Subject: Discharge test head for our battery finishing lines

Hello,

We build finishing lines for lead-acid starter batteries and install about 40 high-rate discharge stations a year. We need a servo lifting test unit for them. The belt stops a battery, the unit comes down, connects to both posts, our load rack draws the current, and the unit lifts clear.

Posts are to EN 50342, in a row along the belt and at least 150 mm apart. Lids are 140 to 280 mm above the belt. Each contact must be settable over 350 mm along the belt and 100 mm across it. Types change a few times a week. That may take ten minutes, without tools, and must be repeatable from a card. Batteries can sit 4 mm high or low and 2.5 mm aside.

Powered travel is 300 mm, in 2 s at most, with 90 mm clear over the tallest posts when up. Tests draw 900 A, at worst 3,000 A for 6 s in every 10 s. Voltage is sensed apart from the current. If power fails, the contacts must not open.

Our frame takes M8 bolts 758 mm apart, in two rows 650 mm apart, the lower one 411 mm above the belt. Stations stand 1,200 mm apart. The guard's roof is 1,300 mm above the belt and comes off for service. Two rack cables a pole arrive in energy chains and end in M10 lugs; allow 12 kg for what hangs on your moving part. Our cabinets supply 230 V three-phase for a 750 W servo, 24 V, and air at 6 bar.

The air carries sulphuric acid mist. Fitters lean on things: 200 N on the foremost corner must bend nothing for good. Our hoist lifts 100 kg.

We are aiming at a build cost of €15,000 each.

Regards,
Line engineering

**Design reasoning**

The battery stays on the belt, so the lift carries only itself. What makes the job hard is copper. At 3,000 A for 6 s in 10, a pole carries 3,000 × √0.6 = 2,320 A rms, through cables that must follow a lift and two setting directions. The second load case is the 200 N lean on a head that reaches far out over the belt.

**Who sets the posts**

Each contact needs two setting directions. Four small servo axes would do it from a recipe, but four motors with amplifiers and cables would take a large share of €15,000 for a job done a few times a week. I make them manual, with handwheels and position counters that can be read back to a card. Only the lift is a servo.

Two bridges span a frame, one for each pole. On each, a carriage runs along the belt on two 20 mm rods, driven by a Tr16x4 spindle. Its thread has a lead angle of about 5 degrees and locks itself. Under the carriage a cross slide moves 100 mm on a Tr12x2 spindle. Mitre gears bring both drives up to handwheels on top. A full reset is 2 × 88 turns and 2 × 50 turns, 276 in all, or about five minutes at a turn a second. A 100 N hand on the grip, 30 mm off centre, gives 3 N m. With about 12 kg on a carriage, each rod sags 0.17 mm at mid-span (60 N, 596 mm).

The bridges slide on two side rods for coarse setting and are locked by a lever. They run on dry polymer bushes, which need no oil in the mist. They have to be pushed at the middle or at both ends, because a push at one end cocks them. No counter shows where a bridge stands, and without that a card would hold across the belt only while the bridge stayed where it was. So a folded scale on the left arm, marked in millimetres by the laser that cuts it, runs 2 mm under the left end blocks, and a line cut in each block reads on it.

**A lift that hangs its load in front**

The unit's own moving part is about 65 kg. With the chains I size for 80 kg, or 785 N. On a 20 x 10 ball screw that takes 785 × 0.010 / (2π × 0.9) = 1.39 N m. The 750 W motor gives 2.4 N m rated and 7.2 peak, so 1,350 N and about 4,000 N at the nut. At 1,500 rpm the lift runs at 250 mm/s.

A belt drive with the motor beside the screw would save height, but a broken belt would part the brake from the load. The roof leaves room, so the motor stands in line on top, in the upper 225 mm of an 850 mm column. Its 2.4 N m brake holds nearly twice the load. Two 7202 bearings carry the screw from the head plate, and a 6002 floats in the foot plate.

The frame with its clamps and chains is about 70 kg. I take all of it 420 mm in front of the guide rails, which is on the safe side, as the chains end close to the column. That is 290 N m, or about 1.5 kN on each of four size 20 blocks set 94 mm apart in height. Blocks of this size are rated at over 10 kN.

The frame is two folded 5 mm side arms joined by three 20 mm cross rods. The two rear rods lie 138 mm apart in height and hang it on the lift's hangers. At the worst corner, half the dead load is 345 N, and both carriages 235 mm off centre add 86 N. That gives 431 × 0.29 = 125 N m and the lean 200 × 0.566 = 113 N m. Together that is 1.72 kN sideways on a rod end, or 1.84 kN with the weight. At 100 mm from the hanger, 184 N m over 785 mm³ is about 235 MPa. Annealed 316 bar yields near 200, so these rods are cold-drawn to 350 MPa. A welded frame would need machining after welding.

**Getting 3,000 A into a post**

The rack sends two cables a pole, so I keep two like paths right down to the post. Each half of a clamp is a copper jaw on a copper holder with its own 300 mm² lead. A path carries 1,160 A rms, or 3.9 A/mm². One lead of twice the section would be 38 mm thick and need loops a third wider. The leads are 28 mm over the sleeve and hang free at bends of 98 mm or more. Plus ends on a block outside the right arm, minus outside the left.

An air gripper closes the jaws with 220 N each at 6 bar. An electric one would need its own controls, and air is on hand. Closed-centre valves trap the air when power fails, so shut jaws stay shut until it leaks away. Laminate plates and sleeves keep the current out of the gripper. Two sprung pins between the jaws sense voltage on the post itself.

The clamp slides up 8 mm against a spring of 30 to 48 N, which takes a high battery. Four springs of 63 N hold it plumb yet let it rock. With 1 mm of lift at a screw 57 mm from the tilting edge, the tips move about 4 mm aside. If a clamp is pushed up about 4.5 mm, a switch stops the lift. Braking from 250 mm/s at 15 m/s² takes 2.1 mm, and about 1 mm goes in reaction. That uses 3.1 of the 3.5 mm left, so the reaction time has to be measured.

**Made forty at a time**

Forty units a year pay for no casting dies. Plates, blocks and housings are milled from 6061 and anodised. Sheet parts are laser-cut and folded from 316. Rods are ground bar with finished ends. Insulators are milled from laminate in a grade for 155 °C. In the back plate, pockets 10 mm deep take out about 2 kg. Milled shoulders align the guides, and dowels place the foot and head plates, one in a hole and one in a slot that takes up the spacing error.

Motor, screws, guides, bearings, bushes, gears, grippers, counters, valves and lugs are bought. The screw and rails are chrome-plated. The front leads' cranked splices are special parts and need a supplier early.

Hoses and signal leads of each clamp run in a 16 mm conduit, which crosses the lift in a standing loop behind the column. Motor and encoder leads end in sockets in the back plate.

**Putting it together, and getting back in**

Rails and foot plate go on the back plate first, then screw, lift plate, bearings and head plate. The ball nut's flange is tightened last, at the top of the stroke, so the nut finds the screw's axis. Motor and hangers follow. The frame is built on the bench and hooked on. The bridges are lowered in and the side rods pushed through them. Each clamp hangs on two dowels and one knob, so it changes without disturbing the setting. The cover goes on last and lifts off upward, with the roof removed. Limit switches change from behind.

**Check against the brief**

- Travel 300 mm: met, 302 between switches. Time 2 s: met, 1.2 s at speed plus about 0.1 s of ramps.
- Lids 140 to 280 mm: met. The tips travel from 104 to 406 mm above the belt, which leaves 108 mm over the tallest posts against 90.
- Setting: met, 445 mm along and 100 mm across, without tools, in about five minutes by estimate once the guard's doors open. Repeatable from a card: met along the belt, to be tested across it. Each bridge's place is read off the scale to 0.5 mm and goes on the card too. Play in the bushes lets a bridge stand 0.5 mm askew at its far end (0.09 mm over 100 mm, 530 mm away), one way on one day and the other way on the next. That makes 1.5 mm in all, but across the belt the tips move only 3.8 mm (234 mm down, with the screws 61 mm from the tilting edge), which leaves 1.3 over the battery's 2.5. So the card also tells the fitter to pull the bridge's right end forward before he reads the scale and locks the lever. The play then lies the same way each time, and only the 0.5 mm of reading is left.
- Posts 150 mm apart: met. An open clamp's metal reaches about 60 mm from its post, which leaves 30 mm between the two. The jaws are bare, so I allow nothing below 130.
- Height scatter 4 mm: met. At 5 low the pins are still pressed 1 mm; at 5 high the clamp gives 3 mm. Aside 2.5 mm: met by geometry, about 4.
- 900 A: to be tested, with leads estimated at 50 °C. 3,000 A at full duty: to be tested, with leads estimated at 130 °C. The jaws run hotter, and the next test waits while one reads over 150 °C, so the full pace may not hold. Their heating has to be worked out, and if it passes that limit they need more copper or a fan. Leads and jaws that hot burn a fitter who reaches in for the handwheels, so the guard's doors must stay locked until both are cool enough to touch. That wait has to be measured, but setting leaves only about five of the ten minutes, and by estimate a lead takes over 20 to fall from 130 to 60 °C (1,300 J/K and 1 W/K a metre), so a type change after full duty misses its ten minutes. What opens the lock has to be worked out too, as one jaw of each clamp has a temperature probe but the leads have none. The model that follows doesn't have this lock, and I can't release it until that is settled and line engineering has ruled on the longer type change.
- Separate sensing: met. Contacts shut on power failure: the valves trap the air, but it leaks, so for how long isn't shown. Holding time to be tested; if the grip fades while current can flow, the grippers need piloted check valves.
- 200 N lean: met by calculation for a lean downward, 235 of 350 MPa in the cross rods, the most stressed piece I find. A sideways push on the arms' tips is to be tested, once the bending of their 5 mm webs at the rod ends is worked out.
- Mounting bolts, rack lugs and supplies: met, with slots 758 by 650 mm apart and the lower row at 330 + 81 = 411 mm, two M10 terminals a pole, a 750 W servo, 24 V valves and 6 bar grippers.
- Station pitch 1,200 mm: met with both contacts at the left, about 900 over handwheels and lead loops. How far the front leads bulge with their contact at the right is to be tested. Roof: met, 1,180 of 1,300 mm.
- Mass: to be weighed, as by estimate it comes close to the 100 kg. If it passes that, frame and column must be hoisted apart.
- Acid mist: to be tested. Lips shield the guide rails, but the column's side slots stay open. Gears, bridge and thrust bearings, the locknut, keys, the column's dowels, spring pins, set collars and retaining rings are still plain steel, which will rust, so they must be changed to stainless or plated ones.
- €15,000: not costed; the parts list must be priced first. Manual setting, laser-cut sheet and no dies serve it.

design.py (build123d, millimetres) builds the pieces and their assembly, and ends with product, the parts list, where each made piece names the folder of its shop programs. Its other words: bodies: what moves as one, the first standing still; joins: how the copies of a body hold; joints: a tree, each at 0 in the pose drawn; stops: copies that meet at the end of a range; couples: gears, screws, belts and cables; springs: their two ends; cables: drawn only; order: each copy with the way it comes from, and how far; show: about six seconds of the product at work; stands: false if it is held, hung or bolted down; mounted: what a wall, door or bench holds; edge: stands at a table's edge; part_of: the larger machine; yearly: how many are made in a year; spec: the ratings, loads, sizes and flows of such a product; drives: what moves each axis; tools: tool points with their payload. Part 1 of 4:

FILE: design.py
"""Servo lifting test unit for lead-acid batteries: lift column, adjustment frame and two terminal clamps."""

import math
import re

from build123d import *


# ---------------------------------------------------------------- standard sizes
PITCH = {3: 0.5, 4: 0.7, 5: 0.8, 6: 1, 8: 1.25, 10: 1.5, 12: 1, 20: 1.5}  # M12 and M20 are fine threads
SENSOR_PITCH = 0.5  # M5 fine
CLEARANCE = {4: 4.5, 5: 5.5, 6: 6.6, 8: 9, 10: 11}
CAP_HEAD = {4: 7, 5: 8.5, 6: 10, 8: 13, 10: 16}
COUNTERBORE = {4: 8, 5: 10, 6: 11, 8: 14}
SOCKET = {3: 2.5, 4: 3, 5: 4, 6: 5, 8: 6, 10: 8}
HEXAGON = {5: (8, 3.5), 6: (10, 4), 8: (13, 5.3), 10: (16, 6.4)}
LEAD_IN = 0.5
EDGE_BREAK = 0.3
RUN, PRESS, K6 = 0.06, 0.02, 0.01  # play in a bush, interference of a press fit, oversize of a journal or dowel
BUSH_PRESS = 0.08  # oversize of a polymer bush; its bore closes by as much when it is pressed in

# ---------------------------------------------------------------- column; z from its foot, y from the cover's face
COLUMN_H, COVER_W, COVER_FACET = 850, 362, 34
COVER_T, COVER_R = 1.5, 3
COVER_LOW_Y, COVER_HIGH_Y, COVER_STEP_Z = 69, 103, 583
COVER_SCREW_X, PILLAR_Z, PILLAR_D = 129, 832, 14
SEAL_X, SEAL_FOOT, SEAL_Z = 135.5, 12, (30, 609)
PLATE_T, BACK_Y = 15, 95
REAR_Y = BACK_Y + PLATE_T
PILLAR_L = BACK_Y - COVER_T
BACK_W, BACK_TOP_W, BACK_H, BACK_STEP_Z = 300, 356, 848, 590
BACK_POCKETS, BACK_POCKET_W, BACK_POCKET_DEPTH = [(100, 172), (242, 318), (420, 560), (640, 715), (747, 835)], 170, 10
FOOT_Z, HEAD_Z = 15, 610  # undersides
SHELF_SCREWS_X, SHELF_DOWEL_X = (-130, -45, 45, 130), 85
DOWEL_SEAT, DOWEL_SLOT_L = 11, 12
RAIL_L, RAIL_H, RAIL_DEPTH, RAIL_FLANGE_L, RAIL_TAB_H = 790, 76, 24, 714, 63
RAIL_T, RAIL_R = 2.5, 2.5
RAIL_Z, RAIL_BOLT_X, RAIL_SLOT_X = (81, 731), 130, 379
RAIL_WINDOWS, RAIL_WINDOW_DEPTH = [(248, 24), (284, 14), (310, 14)], 10  # middle, length
RAIL_TIE_SLOTS, RAIL_EYES = (232, 263, 275, 289, 302, 315), (282, 340)

# ---------------------------------------------------------------- lift drive
LIFT_RANGE, LIFT_LEAD, OVERTRAVEL = (-305, 5), 10, 4  # buffer to buffer; each switch trips that much sooner
SCREW_Y, MOTOR_Z, MOTOR_SHAFT_L = 43, 694, 35
MOTOR_W, MOTOR_PILOT, MOTOR_CIRCLE = 80, 70, 90  # servo flange 80
MOUNT_H, MOUNT_SPIGOT, MOUNT_WINDOW = MOTOR_Z - HEAD_Z - PLATE_T, 48, (44, 52)
COUPLING_D, COUPLING_L, COUPLING_HUB, COUPLING_Z, KEY_L = 40, 58, 21, 622, 16
THRUST_D, THRUST_W, THRUST_Z = 35, 11, 590  # two 7202 bearings, back to back
HOUSING_GAP = 0.5  # stays open under the head plate, so that the housing's screws, at 3 N m, clamp the outer rings
HOUSING_Z = HEAD_Z - HOUSING_GAP
FOOT_BEARING_W = 9
GUIDE_X, GUIDE_L, GUIDE_Z, GUIDE_PITCH = 105, 520, 340, 60  # profile rail, size 20
GUIDE_W, RUNNER_W, GUIDE_H, GUIDE_SEAT, RUNNER_SEAT, SEAT_PLAY = 20, 44, 30, 2, 3, 0.5
GUIDE_Y = BACK_Y + GUIDE_SEAT
LIFT_Z, LIFT_W, LIFT_H, LIFT_Y = 488, 340, 174, GUIDE_Y - GUIDE_H + RUNNER_SEAT - PLATE_T
RUNNER_Z = 47
NUT_D, NUT_CIRCLE, NUT_HOUSING_W, NUT_HOUSING_H, NUT_HOUSING_Y, TONGUE_W = 36, 47, 104, 45, 20, 60  # DIN 69051 flange nut
NUT_BORE = NUT_D + SEAT_PLAY  # room for the nut to find the screw's axis
OUTRIGGER_X, OUTRIGGER_Y = 144, (72, 92)
STOP_X, STOP_W, STOP_Y, BUFFER_D, BUFFER_H = 58, 40, 45, 30, 30
BUFFER_ROOM = 6  # how far the upper buffers can give before anything else meets
HOUSING_H, OUTRIGGER_H = BUFFER_H - BUFFER_ROOM - HOUSING_GAP, 2 * (COVER_STEP_Z - LIFT_Z - LIFT_RANGE[1] - BUFFER_ROOM)
STOP_Z = LIFT_Z - LIFT_H / 2 + LIFT_RANGE[0] - BUFFER_H
STOP_H, BUFFER_Y = STOP_Z - FOOT_Z - PLATE_T, LIFT_Y + PLATE_T / 2
SWITCH_GAP = 2
SWITCHES = [(0, LIFT_Z + LIFT_RANGE[0] + OVERTRAVEL), (-74, LIFT_Z + LIFT_H / 2 + LIFT_RANGE[1] - OVERTRAVEL)]
MOTOR_SOCKETS = [(135, 650), (160, 675)]
VALVE_AT, SIGNAL_BOX_AT, BOX_SCREW_Z, BOX_PORTS_Z = (20, 280), (-50, 280), 50, (38, 19, 0, -19, -38)
EARTH_AT, BOND_AT, BOND_NOTCH = (-135, 400), (-GUIDE_X, 810), (-70, 14, 10)  # the notch: x, width, depth
CONDUIT_D, CONDUIT_PITCH, TWIN_CLAMP_H, CLIP_REACH, CLIP_EYE = 16, 26, 24, 14, 9  # corrugated conduit NW 12
AIR_HOSE_D = 4  # PTFE, 2 inside
LOOP_FIXED_AT, LOOP_MOVING_AT = (-30, 400), (120, 60)  # the conduits' clamps on the back plate and on the lift
CABLE_ARM_X, CABLE_ARM_Y, CABLE_ARM_H = 154, 120, 36

# ---------------------------------------------------------------- frame; z from the side rods
FRAME_Z, ROD_D = 424, 20
HANGER_X, HANGER_T, HANGER_NOSE_Y = 184, 6, -58
CROSS_Y, UPPER_Z, LOWER_Z = -34, 129, -9
TIE_Y, TIE_Z = -589, 16
COLLAR_D, COLLAR_T, COLLAR_EAR = 36, 10, (20, 13)
ARM_X, ARM_T, ARM_R, ARM_L, ARM_FLANGE = 288, 5, 6.5, 600, 34
ARM_BOTTOM, ARM_TOP, ARM_EAR_TOP, ARM_EAR_Y, ARM_GUSSET_Y = -41, 8, 28, -548, -137
SIDE_X, SIDE_ROD_Y = 320, (-573, -67)
CLAMP_T, CLAMP_H, CLAMP_NOSE, CLAMP_SLIT, CLAMP_BOLT_Z, PINCH_X, PINCH_Z = 25, 56, 21, 1.5, 20, 15, 7
CLAMP_Y = (SIDE_ROD_Y[0] + CLAMP_T / 2, SIDE_ROD_Y[1] - CLAMP_T / 2)
BRACKET_T, BRACKET_R = 2.5, 2.5
CHAIN_Z, CHAIN_W, CHAIN_H, CHAIN_LEG = 72, 77, 72, 45
CHAIN_PLATE_X, CHAIN_PLATE_W, CHAIN_PLATE_H = 45, 74, 95
HOSE_Y, HOSE_Z, HOSE_H, HOSE_WEB_X, HOSE_W, HOSE_DEPTH = 6, -34, 78, 7, 46, 42
HOSE_TAB_X, HOSE_TAB_H, HOSE_LEG = 105, 38, (-20, 7, 31)
JUNCTION_AT, STUD_Z = (310, -308, ARM_BOTTOM), (-35, -82)
JUNCTION_T, JUNCTION_W, JUNCTION_H, JUNCTION_WING, JUNCTION_GROOVE = 20, 38, 103, 15, 4
STAY_H, WING_SUNK = 24, 9
INSERT_D, INSERT_L, INSERT_FLANGE, INSERT_FLANGE_T, INSERT_PROUD = 14, 13.5, 20, 1.5, 0.5
ARM_CLIP_AT, HANGER_CLAMP_AT = (-250, -10), (58, -50)

# ---------------------------------------------------------------- bridges; drive and end blocks from their side rod
BRIDGE_Y, CARRIAGE_X, TOOL_Y = (-491, -233), (-212, -227), (98, -8)  # front, rear
BLOCK_W, BLOCK_IN, BLOCK_BOTTOM, BLOCK_TOP = 100, 22, -21, 76
DRIVE_OUT, DRIVE_COVER_T, DRIVE_SLOPE = 67, 4, (23, 2)
BUSH_D, BUSH_L, KEEPER_Z, KEEPER_HEAD = 32, 45, 20.5, 2.75
STOP_SLEEVE_D, STOP_SLEEVE_L = 28, 60
BRIDGE_GAP = BRIDGE_Y[1] - BRIDGE_Y[0] - BLOCK_W - 2 * KEEPER_HEAD
BRIDGE_RANGE = ((SIDE_ROD_Y[0] + CLAMP_T + KEEPER_HEAD + BLOCK_W / 2 - BRIDGE_Y[0], BRIDGE_GAP),
                (-BRIDGE_GAP, SIDE_ROD_Y[1] - CLAMP_T - STOP_SLEEVE_L - BLOCK_W / 2 - BRIDGE_Y[1]))
SCALE_Y, SCALE_L, SCALE_FOOT, SCALE_GAP, INDEX_Y = -320, 320, (36, 25), 2, 30  # the bridges' scale, and the line on each end block that reads on it
SLIDE_ROD_Y, SLIDE_ROD_Z, ROD_SEAT, ROD_WALL = 30, 54, 20, 12
SPINDLE_Y, SPINDLE_Z, SPINDLE_LEAD = 5, 25, 4
SPAN = SIDE_X - BLOCK_IN
BEARING_D, BEARING_W = 26, 8  # 6000
RING_D, RING_T, GROOVE_W = 27.2, 1.2, 1.3  # DIN 472
DRIVE_X = 45
GEAR_BACK, GEAR_PIN, SMALL_GEAR_BACK, SMALL_GEAR_PIN = 24, 20, 18, 14.5  # from the cones' apex
STOP_COLLAR_W, SHIM_T = 12, 0.5
THREAD_X = (13 - SPAN, SPAN - 38)  # the stop collars stand against its ends
GROOVES_X = (BEARING_W - BLOCK_IN, DRIVE_X - GEAR_BACK - BEARING_W - GROOVE_W)
COUNTER_H, COUNTER_FRONT, COUNTER_PIN, WHEEL_SEAT, WHEEL_BORE, WHEEL_PIN = 29, 30.5, 22, 35, 18, 5
WHEEL_D, GRIP_RADIUS, HAND_SHAFT_D = 83, 30, 14
CARRIAGE_W, CARRIAGE_BOTTOM, CARRIAGE_TOP, CARRIAGE_R = 100, -7, 88, 3
ROD_BUSH_D, SQUARE_NUT, SQUARE_NUT_L, NUT_KEEPER_SUNK = 23, 24, 30, 7
SETTING_Y, LEVER_Z, SHOULDER_Z = -8, 76, 41
CROSS_Z, CROSS_LEAD, CROSS_TRAVEL, LUG_Y = -4, 2, 100, (11, 21)
GIB_T, GIB_X, CHANNEL_W, CHANNEL_TOP = 6, (22.1, 45.5), 58, 5
SLIDE_W, SLIDE_Y, SLIDE_BOTTOM, SLIDE_TOP = 80, (-50, 140), -21, 4
SLIDE_NECK, SLIDE_HEAD, SLIDE_PLAY, TROUGH_W, TROUGH_Z, CROSS_NUT_L = 44, 56, 0.2, 26, -16, 18
ACCESS_T = 1.5

# ---------------------------------------------------------------- clamps; z from the gripper's top
TOOL_BLOCK, KNOB_AT, TOOL_PINS = (86, 76, 42), (-24, -25), [(-7, -20), (15, -16)]
TENON_W, TENON_Y, TENON_H, POCKET_W, PIN_D, PIN_L, PIN_OUT = 62, (-21, 7), 32, 70, 6, 28, 14
TOOL_SCREW_SUNK, GRIPPER_SCREW_Z, HOLDER_SUNK = 14, 20, 5
ADAPTER, NECK, NECK_H, INSULATOR_H = (70, 72, 42), (58, 62), 10, 39
STROKE, NECK_LAP, CRASH_AT, CRASH_GAP = 8, 2, 4, 0.5
WELL_Z = ADAPTER[2] - NECK_LAP - STROKE
GUIDE_PINS, GUIDE_PIN_L, GUIDE_BUSH_L = [(-22, 0), (22, 0)], ADAPTER[2] - NECK_LAP, 10
GUIDE_PIN_HEAD, GUIDE_PIN_SUNK = 13, 5
GUIDE_SHOULDER_L = GUIDE_PIN_L + GUIDE_PIN_SUNK
FLOAT_SLEEVE_D, FLOAT_SLEEVE_L, FLOAT_FLOOR, FLOAT_LIFT, SPRING_FLOOR, SPRING_SEAT = 6, 20, 4, 1, 6, 2
# Wire, outside diameter, active coils, free and fitted length
STROKE_SPRING = (1.6, 18, 6, 50, GUIDE_PIN_L + SPRING_SEAT - SPRING_FLOOR)  # 30 N, and 48 at the end of the stroke
FLOAT_SPRING = (1.4, 10, 5, 22, FLOAT_SLEEVE_L - FLOAT_FLOOR)  # 63 N
BRACKET_SCREWS, LEAD_CLAMP_Y, LEAD_CLAMP_H = [(-10, 24), (10, 24)], 103, 26
LEAD_GUIDE_D, LEAD_GUIDE_FOOT = 38, 4
GRIPPER_Y = (20, 5)  # front, rear
GRIPPER_W, GRIPPER_D, GRIPPER_BODY, GRIPPER_H = 68, 34, 63, 98
JAW_RANGE, JAW_GAP, PINION_D = (-0.5, 7.5), 0.5, 13
TAB_X, TAB_SCREWS_Z, JAW_INSULATOR_T = (21, 31), (-108, -125), 3
HOLDER_X, HOLDER_Y, HOLDER_Z, PAD = (34, 44), (-19, 36), (-159, -100), 16
JAW_X, JAW_W, JAW_Z, JAW_FOOT_Z = 14, 30, (-195, -133), (-157, -139)
POST_PLUS, POST_MINUS, POST_H, POST_TAPER, PROBE_WAY = 19.5, 17.9, 18, 9, 10  # EN 50342 battery posts
LID_GAP, POST_SOCKET, FLARE = 2, 20, 30  # the tips stand that far above the battery's lid
SOCKET_SHIM = 0.8  # each socket is that much shallower than half a post, so a jaw grips with 1.3 of its stroke left
LUG_X, LUG_Z, PALM_T, LEAD_PALM_T, JUMPER_L, CRIMP_AT = 33, -136, 7, 6, 157, 36
STRAND_D, BARREL_D = 24, 30  # 300 mm2 of copper, and the crimp barrel for it
LEAD_WALL, LEAD_LUG_L, ANGLE_LUG_X, ANGLE_LUG_L = 2, 60, 33, 46
LEAD_D = STRAND_D + 2 * LEAD_WALL  # the jumpers' strand in a silicone sleeve
LEAD_GUIDE_X = LUG_X + sum(JAW_RANGE) / 2  # the middle of the lug's stroke
BRACKET_Z = LUG_Z + JUMPER_L + ANGLE_LUG_X + LEAD_CLAMP_H - INSULATOR_H
SPLICE_Z, SPLICE_OFFSET, SPLICE_SPLAY, SPLICE_LEAN, SPLICE_L = LUG_Z + JUMPER_L - CRIMP_AT, (20, 0, 12), 15, 12, 26
CONTACT_WASHER_T, SPRING_WASHER_T, SLEEVE_FLANGE_T = 2.5, 1.2, 1.5
PROBE_Z, SENSE_Z, PORTS_Z, PORT_Y, THERMO_Y, THERMO_Z = -130, -50, (-22, -48), 6, 0, -171
PROBE_HOLDER_T, PROBE_PLATE_T, PROBE_STEP_Z, PROBE_GROOVE, PROBE_FOOT = 15, 8, -40, 7, 12

# ---------------------------------------------------------------- hole patterns
BOTH = (-1, 1)


def corners(a, b):
    return [(i * a, j * b) for i in BOTH for j in BOTH]


def polar(d, angles):
    return [(d / 2 * math.cos(math.radians(a)), d / 2 * math.sin(math.radians(a))) for a in angles]


GUIDE_HOLES = [k * GUIDE_PITCH for k in range(-4, 5)]
GUIDE_SCREWS = [(s * GUIDE_X, GUIDE_Z + z) for s in BOTH for z in GUIDE_HOLES]
RUNNER_HOLES = corners(16, 18)
RUNNER_SCREWS = [(x + u, z + v) for x, z in corners(GUIDE_X, RUNNER_Z) for u, v in RUNNER_HOLES]
OUTRIGGER_SCREWS = [(157, z) for z in (-50, 0, 50)]
HANGER_BOLTS = [(82, z) for z in (-75, -25, 25, 75)]
NUT_SCREWS = polar(NUT_CIRCLE, (0, 45, 135, 180, 225, 315))
NUT_HOUSING_SCREWS = [(s * 42, z) for s in BOTH for z in (10, 35)]
HOUSING_SCREWS = corners(27, 15)
COUPLING_SCREWS = [(0, 11), (0, COUPLING_L - 11)]
MOTOR_SCREWS = polar(MOTOR_CIRCLE, (45, 135, 225, 315))
STOP_SCREWS = [(s * 13, -10) for s in BOTH]
SHELF_DOWELS = [(s * SHELF_DOWEL_X, PLATE_T / 2) for s in BOTH]
UPPER_BUFFERS = [(s * STOP_X, BUFFER_Y) for s in BOTH]
CABLE_ARM_SCREWS = [(172, LOOP_MOVING_AT[1] + z) for z in (-12, 2)]
RAIL_BOLTS = [(s * RAIL_BOLT_X, z) for z in RAIL_Z for s in BOTH]
PILLARS = [(s * COVER_SCREW_X, PILLAR_Z) for s in BOTH]
COVER_SCREWS = PILLARS + [(s * COVER_SCREW_X, FOOT_Z + PLATE_T / 2) for s in BOTH]
BOX_SCREWS = [(x, z + s * BOX_SCREW_Z) for x, z in (VALVE_AT, SIGNAL_BOX_AT) for s in BOTH]
CROSS_RODS = [(TIE_Y, TIE_Z), (CROSS_Y, UPPER_Z), (CROSS_Y, LOWER_Z)]
CLAMP_BOLTS = [(y, s * CLAMP_BOLT_Z) for y in CLAMP_Y for s in BOTH]
CHAIN_LEG_BOLTS = [(-30, s * 16) for s in BOTH]
CHAIN_HOLES = corners(18, 20)
HOSE_LEG_BOLTS = [(-12, 13), (-12, 25)]
HOSE_TAB_BOLTS, HOSE_TOP_BOLT = [(58, 0), (94, 0)], (28, 34)
TIE_HOLES = [(20, -69), (20, -77)]
SCALE_SCREWS = [(28, s * 148) for s in BOTH]
JUNCTION_SCREWS = [(0, s * 32) for s in BOTH]
STUDS, RACK_STUDS = ([(y, z) for z in STUD_Z] for y in (0, JUMPER_L))
SLIDE_RODS = [(s * SLIDE_ROD_Y, SLIDE_ROD_Z) for s in BOTH]
SPINDLE = [(SPINDLE_Y, SPINDLE_Z)]
DRIVE_COVER_SCREWS = [(s * 43, z) for s in BOTH for z in (10, 69)]
GIB_SCREWS = [(37, s * 32) for s in BOTH]
ACCESS_SCREWS = [(s * 18, 14) for s in BOTH]
NUT_KEEPER = [(CARRIAGE_W / 2 - SQUARE_NUT_L / 2, SPINDLE_Z + SQUARE_NUT / 2 + 0.5)]
CROSS_NUT_SCREWS = [(s * 9, SLIDE_Y[1] - CROSS_NUT_L / 2) for s in BOTH]
TOOL_SCREWS = corners(34, 28)
FLOAT_SCREWS = corners(22, 25)
SLIDE_GUIDES = [(x, SLIDE_Y[0] + 6) for x, y in TOOL_SCREWS if y < 0]
BRACKET_GUIDES, BRACKET_CLIP = [(s * LEAD_GUIDE_X, LEAD_CLAMP_Y) for s in BOTH], (-CLIP_REACH, 90)
GRIPPER_SCREWS = [(s * 9, 0) for s in BOTH]
PROBE_HOLDER_SCREWS = [(s * 15, -19) for s in BOTH]
TAB_SCREWS = [(0, z) for z in TAB_SCREWS_Z]
JAW_SCREWS = [(s * 9, sum(JAW_FOOT_Z) / 2) for s in BOTH]
THERMO_SCREW = [(sum(HOLDER_X) / 2, 0)]
CENTRE = [(0, 0)]


# ================================================================ features
CUT = Mode.SUBTRACT
WAYS = {"+X": (1, 0, 0), "-X": (-1, 0, 0), "+Y": (0, 1, 0), "-Y": (0, -1, 0), "+Z": (0, 0, 1), "-Z": (0, 0, -1)}
HANGING = (Align.CENTER, Align.CENTER, Align.MAX)


def on(face, level, spots):
    """Places on the face that looks that way at that level, z outward. A spot is the other two coordinates, in the order x, y, z."""
    k = "XYZ".index(face[1])
    across = (0, 1, 0) if k == 0 else (1, 0, 0)
    return [Plane((*spot[:k], level, *spot[k:]), across, WAYS[face]).location for spot in spots]


def at_x(x):
    return Plane.YZ.offset(x)


def at_y(y):
    """A sketch plane in x and z; it extrudes toward -y."""
    return Plane.XZ.offset(-y)


def at_z(z):
    return Plane.XY.offset(z)


def outline(*points, mode=Mode.ADD):
    """Sketches a polygon; a third number rounds that corner."""
    if sum(a[0] * b[1] - a[1] * b[0] for a, b in zip(points, points[1:] + points[:1])) < 0:
        points = points[::-1]
    face = Face(Wire.make_polygon([p[:2] for p in points]))
    for x, y, radius in (p for p in points if len(p) == 3):
        face = face.fillet_2d(radius, [face.vertices().sort_by_distance((x, y, 0))[0]])
    add(face, mode=mode)


def symmetric(*points):
    """The right half of an outline, and its mirror image."""
    return [*points, *((-p[0], *p[1:]) for p in reversed(points))]


def block(x, y, z, mode=Mode.ADD):
    """A box; each size is a pair from, to, or a width about zero."""
    spans = [s if isinstance(s, tuple) else (-s / 2, s / 2) for s in (x, y, z)]
    with Locations(tuple(sum(s) / 2 for s in spans)):
        Box(*(abs(b - a) for a, b in spans), mode=mode)


def boss(face, level, spots, d, length, mode=Mode.ADD):
    """Cylinders that end at that level."""
    with Locations(*on(face, level, spots)):
        Cylinder(d / 2, length, align=HANGING, mode=mode)


def turned(*profile, mode=Mode.ADD):
    """Revolves (diameter, z) points about z."""
    with BuildSketch(Plane.XZ) as half:
        outline(*((p[0] / 2, *p[1:]) for p in profile))
    revolve(half.sketch, Axis.Z, mode=mode)


def shaft(start, *steps, edge=LEAD_IN):
    """A stepped shaft along z with chamfered ends; a step is its diameter and where it ends."""
    profile, z = [], start
    for d, end in steps:
        profile += [(d, z), (d, end)]
        z = end
    first, last = steps[0][0], steps[-1][0]
    turned((0, start), (first - 2 * edge, start), (first, start + edge), *profile[1:-1], (last, z - edge), (last - 2 * edge, z), (0, z))


def hexagon(flats, z, height, mode=Mode.ADD):
    with BuildSketch(at_z(z)) as plan:
        RegularPolygon(flats / 2, 6, major_radius=False)
    extrude(plan.sketch, height, mode=mode)


def hole(face, level, spots, d, depth, kind="drilled", through=True, mouth=0):
    """Holes into a face: drilled, flat (counterbore), seat (H7), tapped, or fine (tapped for a sensor). mouth: the diameter of a 90 degree countersink."""
    boss(face, level, spots, d, depth, CUT)
    if kind == "tapped" and not through:
        boss(face, level, spots, d - PITCH[d], depth + 3 * PITCH[d], CUT)
    if mouth:
        with Locations(*on(face, level, spots)):
            Cone(d / 2, mouth / 2, (mouth - d) / 2, align=HANGING, mode=CUT)


def tapped(face, level, spots, size, depth, through=False):
    hole(face, level, spots, size, depth, "tapped", through)


def seat(face, level, spots, d, depth, through=False, lead_in=LEAD_IN):
    hole(face, level, spots, d, depth, "seat", through, lead_in and d + 2 * lead_in)


def recess(face, level, spots, d, depth):
    hole(face, level, spots, d, depth, "flat", False)


def screw_hole(face, level, spots, size, depth, sunk=0, countersunk=False):
    if sunk:
        recess(face, level, spots, COUNTERBORE[size], sunk)
    hole(face, level - sunk * sum(WAYS[face]), spots, CLEARANCE[size], depth - sunk, mouth=2.24 * size * countersunk)


def break_edges(sheet, thickness):
    """Chamfers both sides of each cut face, on sheet that is too long to be tumbled."""
    def across(edge):
        return abs(edge.length - thickness) < 0.001

    cut_faces = [face for face in sheet.faces() if any(map(across, face.edges()))]
    chamfer([edge for face in cut_faces for edge in face.edges() if not across(edge)], EDGE_BREAK)


# ================================================================ column
def make_cover():
    half, t, slant = COVER_W / 2, COVER_T, COVER_T * math.tan(math.radians(22.5))
    with BuildPart() as cover:
        with BuildSketch():
            outline(*symmetric((half - COVER_FACET, 0, COVER_R + t), (half, COVER_FACET, COVER_R + t), (half, COVER_HIGH_Y), (half - t, COVER_HIGH_Y),
                               (half - t, COVER_FACET + slant, COVER_R), (half - COVER_FACET - slant, t, COVER_R)))
        extrude(amount=COLUMN_H)
        block(COVER_W, (COVER_LOW_Y, COVER_HIGH_Y), (0, COVER_STEP_Z), CUT)  # way for the outriggers
        break_edges(cover, t)
        screw_hole("-Y", 0, COVER_SCREWS, 6, t)
    return cover.part


def make_cover_lid():
    half, slant = COVER_W / 2, COVER_T * math.tan(math.radians(22.5))
    with BuildPart() as lid:
        with BuildSketch():
            outline(*symmetric((half - COVER_FACET - slant, COVER_T, COVER_R), (half - COVER_T, COVER_FACET + slant, COVER_R), (half - COVER_T, COVER_HIGH_Y)))
        extrude(amount=COVER_T)
        break_edges(lid, COVER_T)
    return lid.part


def make_mounting_rail():
    top, t = RAIL_H / 2, RAIL_T
    with BuildPart() as rail:
        with BuildSketch(at_x(0)):
            outline((0, -top, RAIL_R + t), (RAIL_DEPTH, -top), (RAIL_DEPTH, t - top), (t, t - top, RAIL_R), (t, top - t, RAIL_R), (RAIL_DEPTH, top - t), (RAIL_DEPTH, top), (0, top, RAIL_R + t))
        extrude(amount=RAIL_FLANGE_L / 2, both=True)
        with BuildSketch(at_y(t)):
            RectangleRounded(RAIL_L, RAIL_TAB_H, 4)
        extrude(amount=t)
        with BuildSketch(at_y(t)):
            for x, z, length, width, angle in rail_slots():
                with Locations((x, z)):
                    SlotOverall(length, width, angle)
        extrude(amount=t, mode=CUT)
        for middle, length in RAIL_WINDOWS:  # cable windows across the folds
            for i, j in corners(1, 1):
                block((i * middle - length / 2, i * middle + length / 2), (0, RAIL_WINDOW_DEPTH), (j * (top - RAIL_WINDOW_DEPTH), j * top), CUT)
        break_edges(rail, t)
        screw_hole("+Y", t, [(s * RAIL_BOLT_X, 0) for s in BOTH], 10, t)
        seat("+Y", t, CENTRE, 8, t, through=True, lead_in=0)
    return rail.part


def rail_slots():
    """Middle, length, width and angle of the bolt slots, the eyes and the slots for cable ties."""
    return ([(s * RAIL_SLOT_X, 0, 26, 9, 90) for s in BOTH] + [(s * x, 0, 13, 7, 0) for s in BOTH for x in RAIL_EYES]
            + [(x, z, 7, 3, 90) for at in RAIL_TIE_SLOTS for x, z in corners(at, 21)])


def make_back_plate():
    with BuildPart() as plate:
        with BuildSketch(at_y(PLATE_T)) as face:
            outline(*symmetric((BACK_W / 2, 0, 3), (BACK_W / 2, BACK_STEP_Z, 12), (BACK_TOP_W / 2, BACK_STEP_Z, 3), (BACK_TOP_W / 2, BACK_H, 3)))
            with Locations((BOND_NOTCH[0], BACK_H)):  # way out for the cover's earth lead
                SlotOverall(2 * BOND_NOTCH[2], BOND_NOTCH[1], 90, mode=CUT)
            fillet(face.vertices().sort_by_distance((BOND_NOTCH[0], BACK_H + 1))[:2], 2)
        extrude(amount=PLATE_T)
        for s in BOTH:  # each guide rail lies against the outer shoulder of its seat
            block((s * (GUIDE_X - GUIDE_W / 2 - SEAT_PLAY), s * (GUIDE_X + GUIDE_W / 2)), (0, GUIDE_SEAT), (0, BACK_H), CUT)
        with BuildSketch(at_y(BACK_POCKET_DEPTH)):
            for low, high in BACK_POCKETS:
                with Locations((0, (low + high) / 2)):
                    RectangleRounded(BACK_POCKET_W, high - low, 12)
        extrude(amount=BACK_POCKET_DEPTH, mode=CUT)
        tapped("-Y", 0, BOX_SCREWS, 5, PLATE_T, through=True)
        hole("+Y", PLATE_T, GUIDE_SCREWS + [BOND_AT], 5, PLATE_T - GUIDE_SEAT, "tapped", mouth=5 + 2 * LEAD_IN)
        tapped("-Y", 0, [LOOP_FIXED_AT], 4, PLATE_T, through=True)
        tapped("-Y", 0, [EARTH_AT] + [(s * STOP_X + x, STOP_Z + z) for s in BOTH for x, z in STOP_SCREWS], 6, PLATE_T, through=True)
        tapped("-Y", 0, RAIL_BOLTS, 10, PLATE_T, through=True)
        tapped("-Y", 0, SWITCHES, 12, PLATE_T, through=True)
        tapped("-Y", 0, MOTOR_SOCKETS, 20, PLATE_T, through=True)
        screw_hole("-Y", 0, [(x, z + PLATE_T / 2) for z in (FOOT_Z, HEAD_Z) for x in SHELF_SCREWS_X], 8, PLATE_T)
        screw_hole("-Y", 0, PILLARS, 6, PLATE_T)
        seat("-Y", 0, [(0, z) for z in RAIL_Z] + [(x, at + z) for at in (FOOT_Z, HEAD_Z) for x, z in SHELF_DOWELS], 8, PLATE_T, through=True)
    return plate.part


def shelf():
    """The plan that foot and head plate share. One dowel sits in a reamed hole, and the other in a slot that takes up their spacing."""
    side = COVER_W / 2 - 4
    with BuildSketch() as plan:
        outline(*symmetric((side - 33, COVER_T), (side, COVER_T + 33), (side, COVER_LOW_Y - 3), (BACK_W / 2, BACK_Y)))
    extrude(plan.sketch, PLATE_T)
    tapped("+Y", BACK_Y, [(x, PLATE_T / 2) for x in SHELF_SCREWS_X], 8, 17)
    seat("+Y", BACK_Y, SHELF_DOWELS[:1], 8, DOWEL_SEAT)
    for wider, depth, taper in ((0, DOWEL_SEAT, 0), (2 * LEAD_IN, LEAD_IN, 45)):
        with BuildSketch(at_y(BACK_Y)) as slot:
            with Locations(SHELF_DOWELS[1]):
                SlotOverall(DOWEL_SLOT_L + wider, 8 + RUN / 2 + wider)
        extrude(slot.sketch, depth, taper=taper, mode=CUT)


def make_foot_plate():
    with BuildPart() as plate:
        shelf()
        floor = PLATE_T - FOOT_BEARING_W - 1
        seat("+Z", PLATE_T, [(0, SCREW_Y)], 32, PLATE_T - floor)  # bearing 6002, floating
        hole("+Z", floor, [(0, SCREW_Y)], 24, floor, "flat")
        tapped("-Y", COVER_T, [(s * COVER_SCREW_X, PLATE_T / 2) for s in BOTH], 6, 13)
    return plate.part


def make_head_plate():
    proud, axis = THRUST_Z + 2 * THRUST_W - HEAD_Z, [(0, SCREW_Y)]
    with BuildPart() as plate:
        shelf()
        seat("-Z", 0, axis, THRUST_D, proud)
        hole("-Z", proud, axis, 29, PLATE_T - proud, "flat")
        seat("+Z", PLATE_T, axis, MOUNT_SPIGOT, 5)
        screw_hole("+Z", PLATE_T, [(x, SCREW_Y + y) for x, y in HOUSING_SCREWS], 6, PLATE_T, sunk=7)
        tapped("+Z", PLATE_T, [(x, SCREW_Y + y) for x, y in MOTOR_SCREWS], 6, PLATE_T, through=True)
        tapped("+Z", PLATE_T, UPPER_BUFFERS, 8, PLATE_T, through=True)
    return plate.part


def make_motor_mount():
    """Holds the motor in line with the ball screw, so that its brake acts on the screw itself."""
    with BuildPart() as mount:
        with BuildSketch():
            RectangleRounded(MOTOR_W, MOTOR_W, 6)
        extrude(amount=MOUNT_H)
        boss("+Z", 0, CENTRE, MOUNT_SPIGOT - 0.04, 3)
        with BuildSketch(at_x(0)):  # way to the coupling's set screws
            with Locations((0, MOUNT_WINDOW[1] / 2 + 4)):
                RectangleRounded(*MOUNT_WINDOW, 8.5)
        extrude(amount=MOTOR_W / 2, both=True, mode=CUT)
        seat("+Z", MOUNT_H, CENTRE, MOTOR_PILOT, 4)
        hole("-Z", -3, CENTRE, COUPLING_D + 2, MOUNT_H - 1, "flat")
        screw_hole("+Z", MOUNT_H, MOTOR_SCREWS, 6, MOUNT_H)
    return mount.part


def make_bearing_housing():
    with BuildPart() as housing:
        with BuildSketch():
            RectangleRounded(70, 48, 5)
        extrude(amount=-HOUSING_H)
        seat("+Z", 0, CENTRE, THRUST_D, HOUSING_Z - THRUST_Z)
        hole("+Z", THRUST_Z - HOUSING_Z, CENTRE, 29, HOUSING_H + THRUST_Z - HOUSING_Z, "flat")
        tapped("+Z", 0, HOUSING_SCREWS, 6, 14)
    return housing.part


def make_stop_block():
    """It stands on the foot plate, which takes the blow; at the drive's peak force its screws see 1.5 kN at most."""
    with BuildPart() as stop:
        block(STOP_W, (STOP_Y, BACK_Y), (-STOP_H, 0))
        tapped("+Z", 0, [(0, BUFFER_Y)], 8, 22)
        screw_hole("-Y", STOP_Y, STOP_SCREWS, 6, BACK_Y - STOP_Y)
    return stop.part


def make_cover_pillar():
    return make_rod(PILLAR_L, PILLAR_D, 6, 13)


def make_lift_plate():
    with BuildPart() as plate:
        with BuildSketch(at_y(PLATE_T)):
            RectangleRounded(LIFT_W, LIFT_H, 5)
            outline(*symmetric((TONGUE_W / 2, -LIFT_H), (TONGUE_W / 2, NUT_HOUSING_H + 7, 6.5)), mode=CUT)  # locates the nut housing
        extrude(amount=PLATE_T)
        for s, play in zip(BOTH, (SEAT_PLAY, 0)):  # the right guide blocks lie against the outer shoulder of their seat
            block((s * (GUIDE_X - RUNNER_W / 2 - SEAT_PLAY), s * (GUIDE_X + RUNNER_W / 2 + play)), (PLATE_T - RUNNER_SEAT, PLATE_T), LIFT_H, CUT)
        screw_hole("-Y", 0, RUNNER_SCREWS, 5, PLATE_T - RUNNER_SEAT, sunk=5)
        screw_hole("-Y", 0, [(s * x, z) for s in BOTH for x, z in OUTRIGGER_SCREWS], 8, PLATE_T)
        tapped("-Y", 0, NUT_HOUSING_SCREWS, 8, PLATE_T, through=True)
    return plate.part


def make_nut_housing():
    with BuildPart() as housing:
        block(NUT_HOUSING_W, (NUT_HOUSING_Y - SCREW_Y, LIFT_Y - SCREW_Y), (0, NUT_HOUSING_H))
        block(TONGUE_W - 0.04, (0, LIFT_Y + PLATE_T - SCREW_Y), (0, NUT_HOUSING_H))  # its lower edge trips the lower switch
        hole("-Z", 0, CENTRE, NUT_BORE, NUT_HOUSING_H, "flat", mouth=NUT_BORE + 2 * LEAD_IN)
        tapped("-Z", 0, NUT_SCREWS, 6, 13)
        screw_hole("-Y", NUT_HOUSING_Y - SCREW_Y, NUT_HOUSING_SCREWS, 8, LIFT_Y - NUT_HOUSING_Y, sunk=9)
    return housing.part


def make_outrigger():
    front, (neck, rear) = LIFT_Y + PLATE_T, OUTRIGGER_Y
    with BuildPart() as outrigger:
        with BuildSketch():
            outline((OUTRIGGER_X, front), (LIFT_W / 2, front), (LIFT_W / 2, neck), (HANGER_X, neck), (HANGER_X, rear), (OUTRIGGER_X, rear))
        extrude(amount=OUTRIGGER_H / 2, both=True)
        tapped("+Y", rear, OUTRIGGER_SCREWS, 8, rear - front, through=True)
        tapped("+Y", rear, CABLE_ARM_SCREWS, 5, 11)
        tapped("+X", HANGER_X, HANGER_BOLTS, 8, 16)
    return outrigger.part


# ================================================================ frame
def make_hanger():
    top, rod, r = LIFT_H / 2, FRAME_Z + UPPER_Z - LIFT_Z, ROD_D / 2
    with BuildPart() as hanger:
        with BuildSketch(at_x(0)):
            outline((BACK_Y, -top, 3), (BACK_Y, top, 3), (HANGER_NOSE_Y, top, 12), (HANGER_NOSE_Y, 44, 10), (CROSS_Y + r, -16, 10), (CROSS_Y + r, -top, 3))
            with Locations((CROSS_Y, rod + 20)):  # the hook for the upper cross rod
                SlotOverall(40 + ROD_D, ROD_D + 0.4, 90, mode=CUT)
        extrude(amount=HANGER_T / 2, both=True)
        screw_hole("+X", HANGER_T / 2, HANGER_BOLTS, 8, HANGER_T)
        screw_hole("+X", HANGER_T / 2, [(CROSS_Y + COLLAR_EAR[0], FRAME_Z + z - LIFT_Z + COLLAR_EAR[1]) for z in (UPPER_Z, LOWER_Z)], 6, HANGER_T)
        tapped("+X", HANGER_T / 2, [HANGER_CLAMP_AT], 4, HANGER_T, through=True)
    return hanger.part


def make_rod_collar():
    with BuildPart() as collar:
        with BuildSketch(at_x(0)) as side:
            Circle(COLLAR_D / 2)
            SlotCenterPoint((COLLAR_EAR[0] / 2, COLLAR_EAR[1] / 2), COLLAR_EAR, 16)
            fillet([v for v in side.vertices() if abs(math.hypot(v.X, v.Y) - COLLAR_D / 2) < 0.01 and v.Y > 0.1], 7)
        extrude(amount=COLLAR_T / 2, both=True)
        seat("+X", COLLAR_T / 2, CENTRE, ROD_D, COLLAR_T, through=True)
        screw_hole("+X", COLLAR_T / 2, [COLLAR_EAR], 6, COLLAR_T)
        tapped("+Z", COLLAR_D / 2, CENTRE, 5, COLLAR_D / 2 - 8, through=True)
    return collar.part


def make_rod(length, d=ROD_D - 0.03, thread=0, depth=0):
    """Round bar, ground to h8 unless a diameter is given; its ends may be tapped."""
    with BuildPart() as rod:
        shaft(-length / 2, (d, length / 2))
        if thread:
            tapped("+Z", length / 2, CENTRE, thread, depth)
            tapped("-Z", -length / 2, CENTRE, thread, depth)
    return rod.part


def make_cross_rod():
    return make_rod(2 * ARM_X, thread=10, depth=20)


def make_side_rod():
    return make_rod(SIDE_ROD_Y[1] - SIDE_ROD_Y[0])


def make_slide_rod():
    return make_rod(2 * (SPAN + ROD_SEAT - SHIM_T), thread=8, depth=20)


def make_right_arm():
    t, fold = ARM_T, ARM_BOTTOM + ARM_T + ARM_R
    with BuildPart() as arm:
        with BuildSketch(at_x(0)):
            outline((-ARM_L, fold), (0, fold), (0, 118, 10), (-18, UPPER_Z + 17, 16), (-46, UPPER_Z + 17, 16), (ARM_GUSSET_Y, ARM_TOP, 10),
                    (ARM_EAR_Y, ARM_TOP, 3), (ARM_EAR_Y, ARM_EAR_TOP, 3), (-ARM_L, ARM_EAR_TOP, 10))
        extrude(amount=t)
        with BuildSketch(at_y(0)):
            outline((0, fold + 1), (0, ARM_BOTTOM, ARM_R + t), (ARM_FLANGE, ARM_BOTTOM), (ARM_FLANGE, ARM_BOTTOM + t), (t, ARM_BOTTOM + t, ARM_R), (t, fold + 1))
        extrude(amount=ARM_L)
        break_edges(arm, t)
        screw_hole("-X", 0, CROSS_RODS, 10, t)
        screw_hole("-X", 0, CLAMP_BOLTS, 8, t)
        hole("-X", 0, [(TIE_Y, -3), (TIE_Y, -26)], 4, t)
        tapped("-X", 0, [(y, CHAIN_Z + z) for y, z in CHAIN_LEG_BOLTS], 5, t, through=True)
        tapped("-X", 0, [(y, HOSE_Z + z) for y, z in HOSE_LEG_BOLTS], 5, t, through=True)
        tapped("-Z", ARM_BOTTOM, [(JUNCTION_AT[0] - ARM_X, JUNCTION_AT[1] + y) for _, y in JUNCTION_SCREWS], 5, t, through=True)
        hole("-Z", ARM_BOTTOM, [(20, -585)], 6, t)
        tapped("-X", 0, [ARM_CLIP_AT], 4, t, through=True)
    return arm.part


def make_left_arm():
    right = make_right_arm()
    with BuildPart() as arm:
        add(right)
        mirror(about=Plane.YZ, mode=Mode.REPLACE)
        tapped("+Z", ARM_BOTTOM + ARM_T, [(ARM_X - SIDE_X - BLOCK_IN + x, SCALE_Y + y) for x, y in SCALE_SCREWS], 4, ARM_T, through=True)
    return arm.part


def make_rod_clamp():
    back, top = ARM_X + ARM_T - SIDE_X, CLAMP_H / 2
    with BuildPart() as clamp:
        with BuildSketch(at_y(0)):
            outline((back, -top), (1, -top, 3), (CLAMP_NOSE, -10, 3), (CLAMP_NOSE, 10, 3), (1, top, 3), (back, top))
        extrude(amount=CLAMP_T / 2, both=True)
        block((0, CLAMP_NOSE), CLAMP_T, CLAMP_SLIT, CUT)
        seat("-Y", -CLAMP_T / 2, CENTRE, ROD_D, CLAMP_T, through=True)
        tapped("-X", back, [(0, s * CLAMP_BOLT_Z) for s in BOTH], 8, 17)
        recess("+Z", top, [(PINCH_X, 0)], 9.5, top - PINCH_Z)
        hole("+Z", PINCH_Z, [(PINCH_X, 0)], CLEARANCE[5], PINCH_Z, "flat", through=False)
        tapped("+Z", 0, [(PINCH_X, 0)], 5, 18, through=True)
    return clamp.part


def make_stop_sleeve():  # ends the rear bridge's travel
    with BuildPart() as sleeve:
        shaft(-STOP_SLEEVE_L / 2, (STOP_SLEEVE_D, STOP_SLEEVE_L / 2))
        hole("+Z", STOP_SLEEVE_L / 2, CENTRE, ROD_D + 0.2, STOP_SLEEVE_L)
        tapped("+Y", STOP_SLEEVE_D / 2, CENTRE, 4, 6, through=True)
    return sleeve.part


def make_chain_bracket():
    t = BRACKET_T
    with BuildPart() as bracket:
        with BuildSketch():
            outline((0, -CHAIN_LEG), (t, -CHAIN_LEG), (t, 0, BRACKET_R), (CHAIN_W, 0), (CHAIN_W, t), (0, t, BRACKET_R + t))
        extrude(amount=CHAIN_H / 2, both=True)
        screw_hole("+X", t, CHAIN_LEG_BOLTS, 5, t)
        screw_hole("-Y", 0, [(CHAIN_PLATE_X + x, z) for x, z in CHAIN_HOLES], 6, t)
    return bracket.part


def make_chain_plate():
    with BuildPart() as plate:
        with BuildSketch(at_y(ARM_T)):
            RectangleRounded(CHAIN_PLATE_W, CHAIN_PLATE_H, 4)
            with Locations(*corners(CHAIN_PLATE_W / 2, 38)):
                Circle(2.5, mode=CUT)
        extrude(amount=ARM_T)
        screw_hole("-Y", 0, CHAIN_HOLES, 6, ARM_T)
    return plate.part


def make_hose_bracket():
    t, r, top, rear = BRACKET_T, BRACKET_R, HOSE_H / 2, HOSE_Y + HOSE_DEPTH
    tip, low, high = HOSE_LEG
    with BuildPart() as bracket:
        with BuildSketch(at_x(HOSE_WEB_X)):
            outline((HOSE_Y, -top, r + t), (rear, -top), (rear, t - top), (HOSE_Y + t, t - top, r), (HOSE_Y + t, top - t, r), (rear, top - t), (rear, top), (HOSE_Y, top, r + t))
        extrude(amount=HOSE_W - HOSE_WEB_X)
        with BuildSketch(at_y(HOSE_Y + t)):
            outline((HOSE_W, -HOSE_TAB_H / 2), (HOSE_TAB_X, -HOSE_TAB_H / 2, 3), (HOSE_TAB_X, HOSE_TAB_H / 2, 3), (HOSE_W, HOSE_TAB_H / 2))
        extrude(amount=t)
        with BuildSketch(at_z(low)):  # the leg on the arm
            outline((0, tip), (t, tip), (t, HOSE_Y, r), (HOSE_WEB_X, HOSE_Y), (HOSE_WEB_X, HOSE_Y + t), (0, HOSE_Y + t, r + t))
        extrude(amount=high - low)
        screw_hole("+X", t, HOSE_LEG_BOLTS, 5, t)
        screw_hole("-Y", HOSE_Y, HOSE_TAB_BOLTS, 6, t)
        screw_hole("+Z", top, [HOSE_TOP_BOLT], 5, t)
    return bracket.part


def make_tie_plate():
    with BuildPart() as plate:
        with BuildSketch(at_x(0)):
            outline((-12, 30, 4), (12, 30, 4), (12, -26, 4), (41, -26, 4), (41, -88, 2), (55, -88, 3), (55, -121, 3), (-19, -121, 3), (-19, -88, 3), (-5, -88, 2), (-5, -36), (-12, -30))
        extrude(amount=-BRACKET_T)
        screw_hole("+X", 0, [(0, s * CLAMP_BOLT_Z) for s in BOTH], 8, BRACKET_T)
        screw_hole("+X", 0, TIE_HOLES, 4, BRACKET_T)
    return plate.part


def make_bridge_scale():
    """The left end blocks pass close over it. The laser that cuts it marks its millimetres, which aren't drawn."""
    t, (foot, foot_w), top, end = BRACKET_T, SCALE_FOOT, BLOCK_BOTTOM - SCALE_GAP - ARM_BOTTOM - ARM_T, SCALE_L / 2
    with BuildPart() as scale:
        with BuildSketch(at_y(0)):
            outline((0, 0, BRACKET_R + t), (foot, 0), (foot, t), (t, t, BRACKET_R), (t, top), (0, top))
        extrude(amount=end, both=True)
        block((18, foot), 2 * (end - foot_w), (0, t), CUT)  # only its ends rest on the arm's flange
        screw_hole("+Z", t, SCALE_SCREWS, 4, t)
    return scale.part


def make_cable_arm():
    """Reaches round the back plate and carries the moving end of the conduits' loop."""
    t, r, x, foot, tip = BRACKET_T, BRACKET_R, CABLE_ARM_X, OUTRIGGER_Y[1], LOOP_MOVING_AT[0] - CONDUIT_PITCH
    with BuildPart() as arm:
        with BuildSketch(at_z(LOOP_MOVING_AT[1])):
            outline((HANGER_X - 2, foot), (HANGER_X - 2, foot + t), (x + t, foot + t, r), (x + t, CABLE_ARM_Y + t, r + t), (tip, CABLE_ARM_Y + t), (tip, CABLE_ARM_Y),
                    (x, CABLE_ARM_Y, r), (x, foot, r + t))
        extrude(amount=CABLE_ARM_H / 2, both=True)
        screw_hole("+Y", foot + t, CABLE_ARM_SCREWS, 5, t)
        screw_hole("+Y", CABLE_ARM_Y + t, [LOOP_MOVING_AT], 4, t)
    return arm.part


def pole_block(studs, *rear_edge):
    """The insulator for one pole's terminals. They sit in blind holes on its outer side, so that no live metal faces the clamps."""
    outside, sunk, between = JUNCTION_T / 2, INSERT_FLANGE_T - INSERT_PROUD, sum(STUD_Z) / 2
    with BuildSketch(at_x(0)) as side:
        outline((-JUNCTION_W / 2, -JUNCTION_H, 3), (-JUNCTION_W / 2, -JUNCTION_WING, 6.5), (-42, -JUNCTION_WING, 3), (-42, 0), (42, 0), *rear_edge)
    extrude(side.sketch, outside, both=True)
    block((outside - JUNCTION_GROOVE, outside), JUNCTION_W, (between - 2.5, between + 2.5), CUT)
    recess("+X", outside, studs, INSERT_FLANGE + 0.5, sunk)
    recess("+X", outside - sunk, studs, INSERT_D - 1.5, INSERT_L + 2.5)
    screw_hole("+Z", 0, JUNCTION_SCREWS, 5, JUNCTION_WING - WING_SUNK)


def make_junction_block():
    """For the plus pole, under the right arm."""
    end, root, (upper, lower), half = JUMPER_L + STAY_H / 2, JUNCTION_W / 2, STUD_Z, STAY_H / 2
    with BuildPart() as junction:  # a stay behind each jumper carries its far lug
        pole_block(STUDS + RACK_STUDS, (42, upper + half, 6.5), (end, upper + half, 8), (end, upper - half, 8), (root, upper - half, 6.5),
                   (root, lower + half, 6.5), (end, lower + half, 8), (end, -JUNCTION_H, 8))
        recess("-Z", -JUNCTION_H, JUNCTION_SCREWS, 11, JUNCTION_H - JUNCTION_WING + WING_SUNK)
    return junction.part


def make_terminal_block():
    """For the minus pole, under the left arm."""
    with BuildPart() as terminal:
        pole_block(STUDS, (42, -JUNCTION_WING, 3), (JUNCTION_W / 2, -JUNCTION_WING, 6.5), (JUNCTION_W / 2, -JUNCTION_H, 3))
        recess("-Z", -JUNCTION_WING, JUNCTION_SCREWS, 11, WING_SUNK)
    return terminal.part


# ================================================================ bridges
def bridge_end_holes(outside):
    """What both blocks of a bridge have: bush bore and rod seats. The bridge lies toward -x."""
    seat("-Y", -BLOCK_W / 2, CENTRE, BUSH_D, BLOCK_W, through=True)
    tapped("-Y", -BLOCK_W / 2, [(0, KEEPER_Z)], 5, 10)
    tapped("+Y", BLOCK_W / 2, [(0, KEEPER_Z)], 5, 10)
    seat("-X", -BLOCK_IN, SLIDE_RODS, ROD_D, ROD_SEAT)
    depth = outside + BLOCK_IN - ROD_SEAT
    recess("+X", outside, SLIDE_RODS, COUNTERBORE[8], depth - ROD_WALL)
    screw_hole("-X", ROD_SEAT - BLOCK_IN, SLIDE_RODS, 8, ROD_WALL)

def make_drive_block():
    floor = DRIVE_X - GEAR_BACK
    with BuildPart() as drive:
        with BuildSketch(at_y(0)):
            outline((-BLOCK_IN, BLOCK_BOTTOM), (DRIVE_SLOPE[0], BLOCK_BOTTOM), (DRIVE_OUT, DRIVE_SLOPE[1]), (DRIVE_OUT, BLOCK_TOP), (-BLOCK_IN, BLOCK_TOP))
        extrude(amount=BLOCK_W / 2, both=True)
        with BuildSketch(at_x(floor)):  # room for the mitre gears
            with Locations((SPINDLE_Y, SPINDLE_Z + 5)):
                RectangleRounded(38, 46, 8.5)
        extrude(amount=DRIVE_OUT - floor, mode=CUT)
        bridge_end_holes(DRIVE_OUT)
        seat("-X", -BLOCK_IN, SPINDLE, BEARING_D, floor + BLOCK_IN, through=True)
        for x in GROOVES_X:
            boss("-X", x, SPINDLE, RING_D, GROOVE_W, CUT)
        seat("+Z", BLOCK_TOP, [(DRIVE_X, SPINDLE_Y)], BEARING_D - PRESS, 2 * BEARING_W)
        hole("+Z", BLOCK_TOP - 2 * BEARING_W, [(DRIVE_X, SPINDLE_Y)], 19, 8, "flat")
        hole("+Z", BLOCK_TOP, [(DRIVE_X, SPINDLE_Y - COUNTER_PIN)], 6, 6, through=False)
        hole("+Z", BLOCK_TOP, [(64, 12)], 3, 5, through=False)
        hole("+Y", BLOCK_W / 2, [(DRIVE_X - GEAR_PIN, SPINDLE_Z)], 6, 27)  # way in for the gear's pin
        tapped("+X", DRIVE_OUT, DRIVE_COVER_SCREWS, 4, 7.5)
    return drive.part


def make_drive_cover():
    with BuildPart() as cover:
        block((0, DRIVE_COVER_T), BLOCK_W, (DRIVE_SLOPE[1], BLOCK_TOP))
        screw_hole("+X", DRIVE_COVER_T, DRIVE_COVER_SCREWS, 4, DRIVE_COVER_T, countersunk=True)
    return cover.part


def make_end_block():
    with BuildPart() as end:
        block(2 * BLOCK_IN, BLOCK_W, (BLOCK_BOTTOM, BLOCK_TOP))
        bridge_end_holes(BLOCK_IN)
        seat("-X", -BLOCK_IN, SPINDLE, BEARING_D, BEARING_W + 1)  # floating bearing
        tapped("+X", BLOCK_IN, CENTRE, 6, 8, through=True)  # the locking lever
        with BuildSketch(at_z(BLOCK_BOTTOM)):  # the line that reads on the bridges' scale
            outline((BLOCK_IN, INDEX_Y - 0.5), (BLOCK_IN - 0.5, INDEX_Y), (BLOCK_IN, INDEX_Y + 0.5))
        extrude(amount=10, mode=CUT)
        mirror(about=Plane.YZ, mode=Mode.REPLACE)
    return end.part
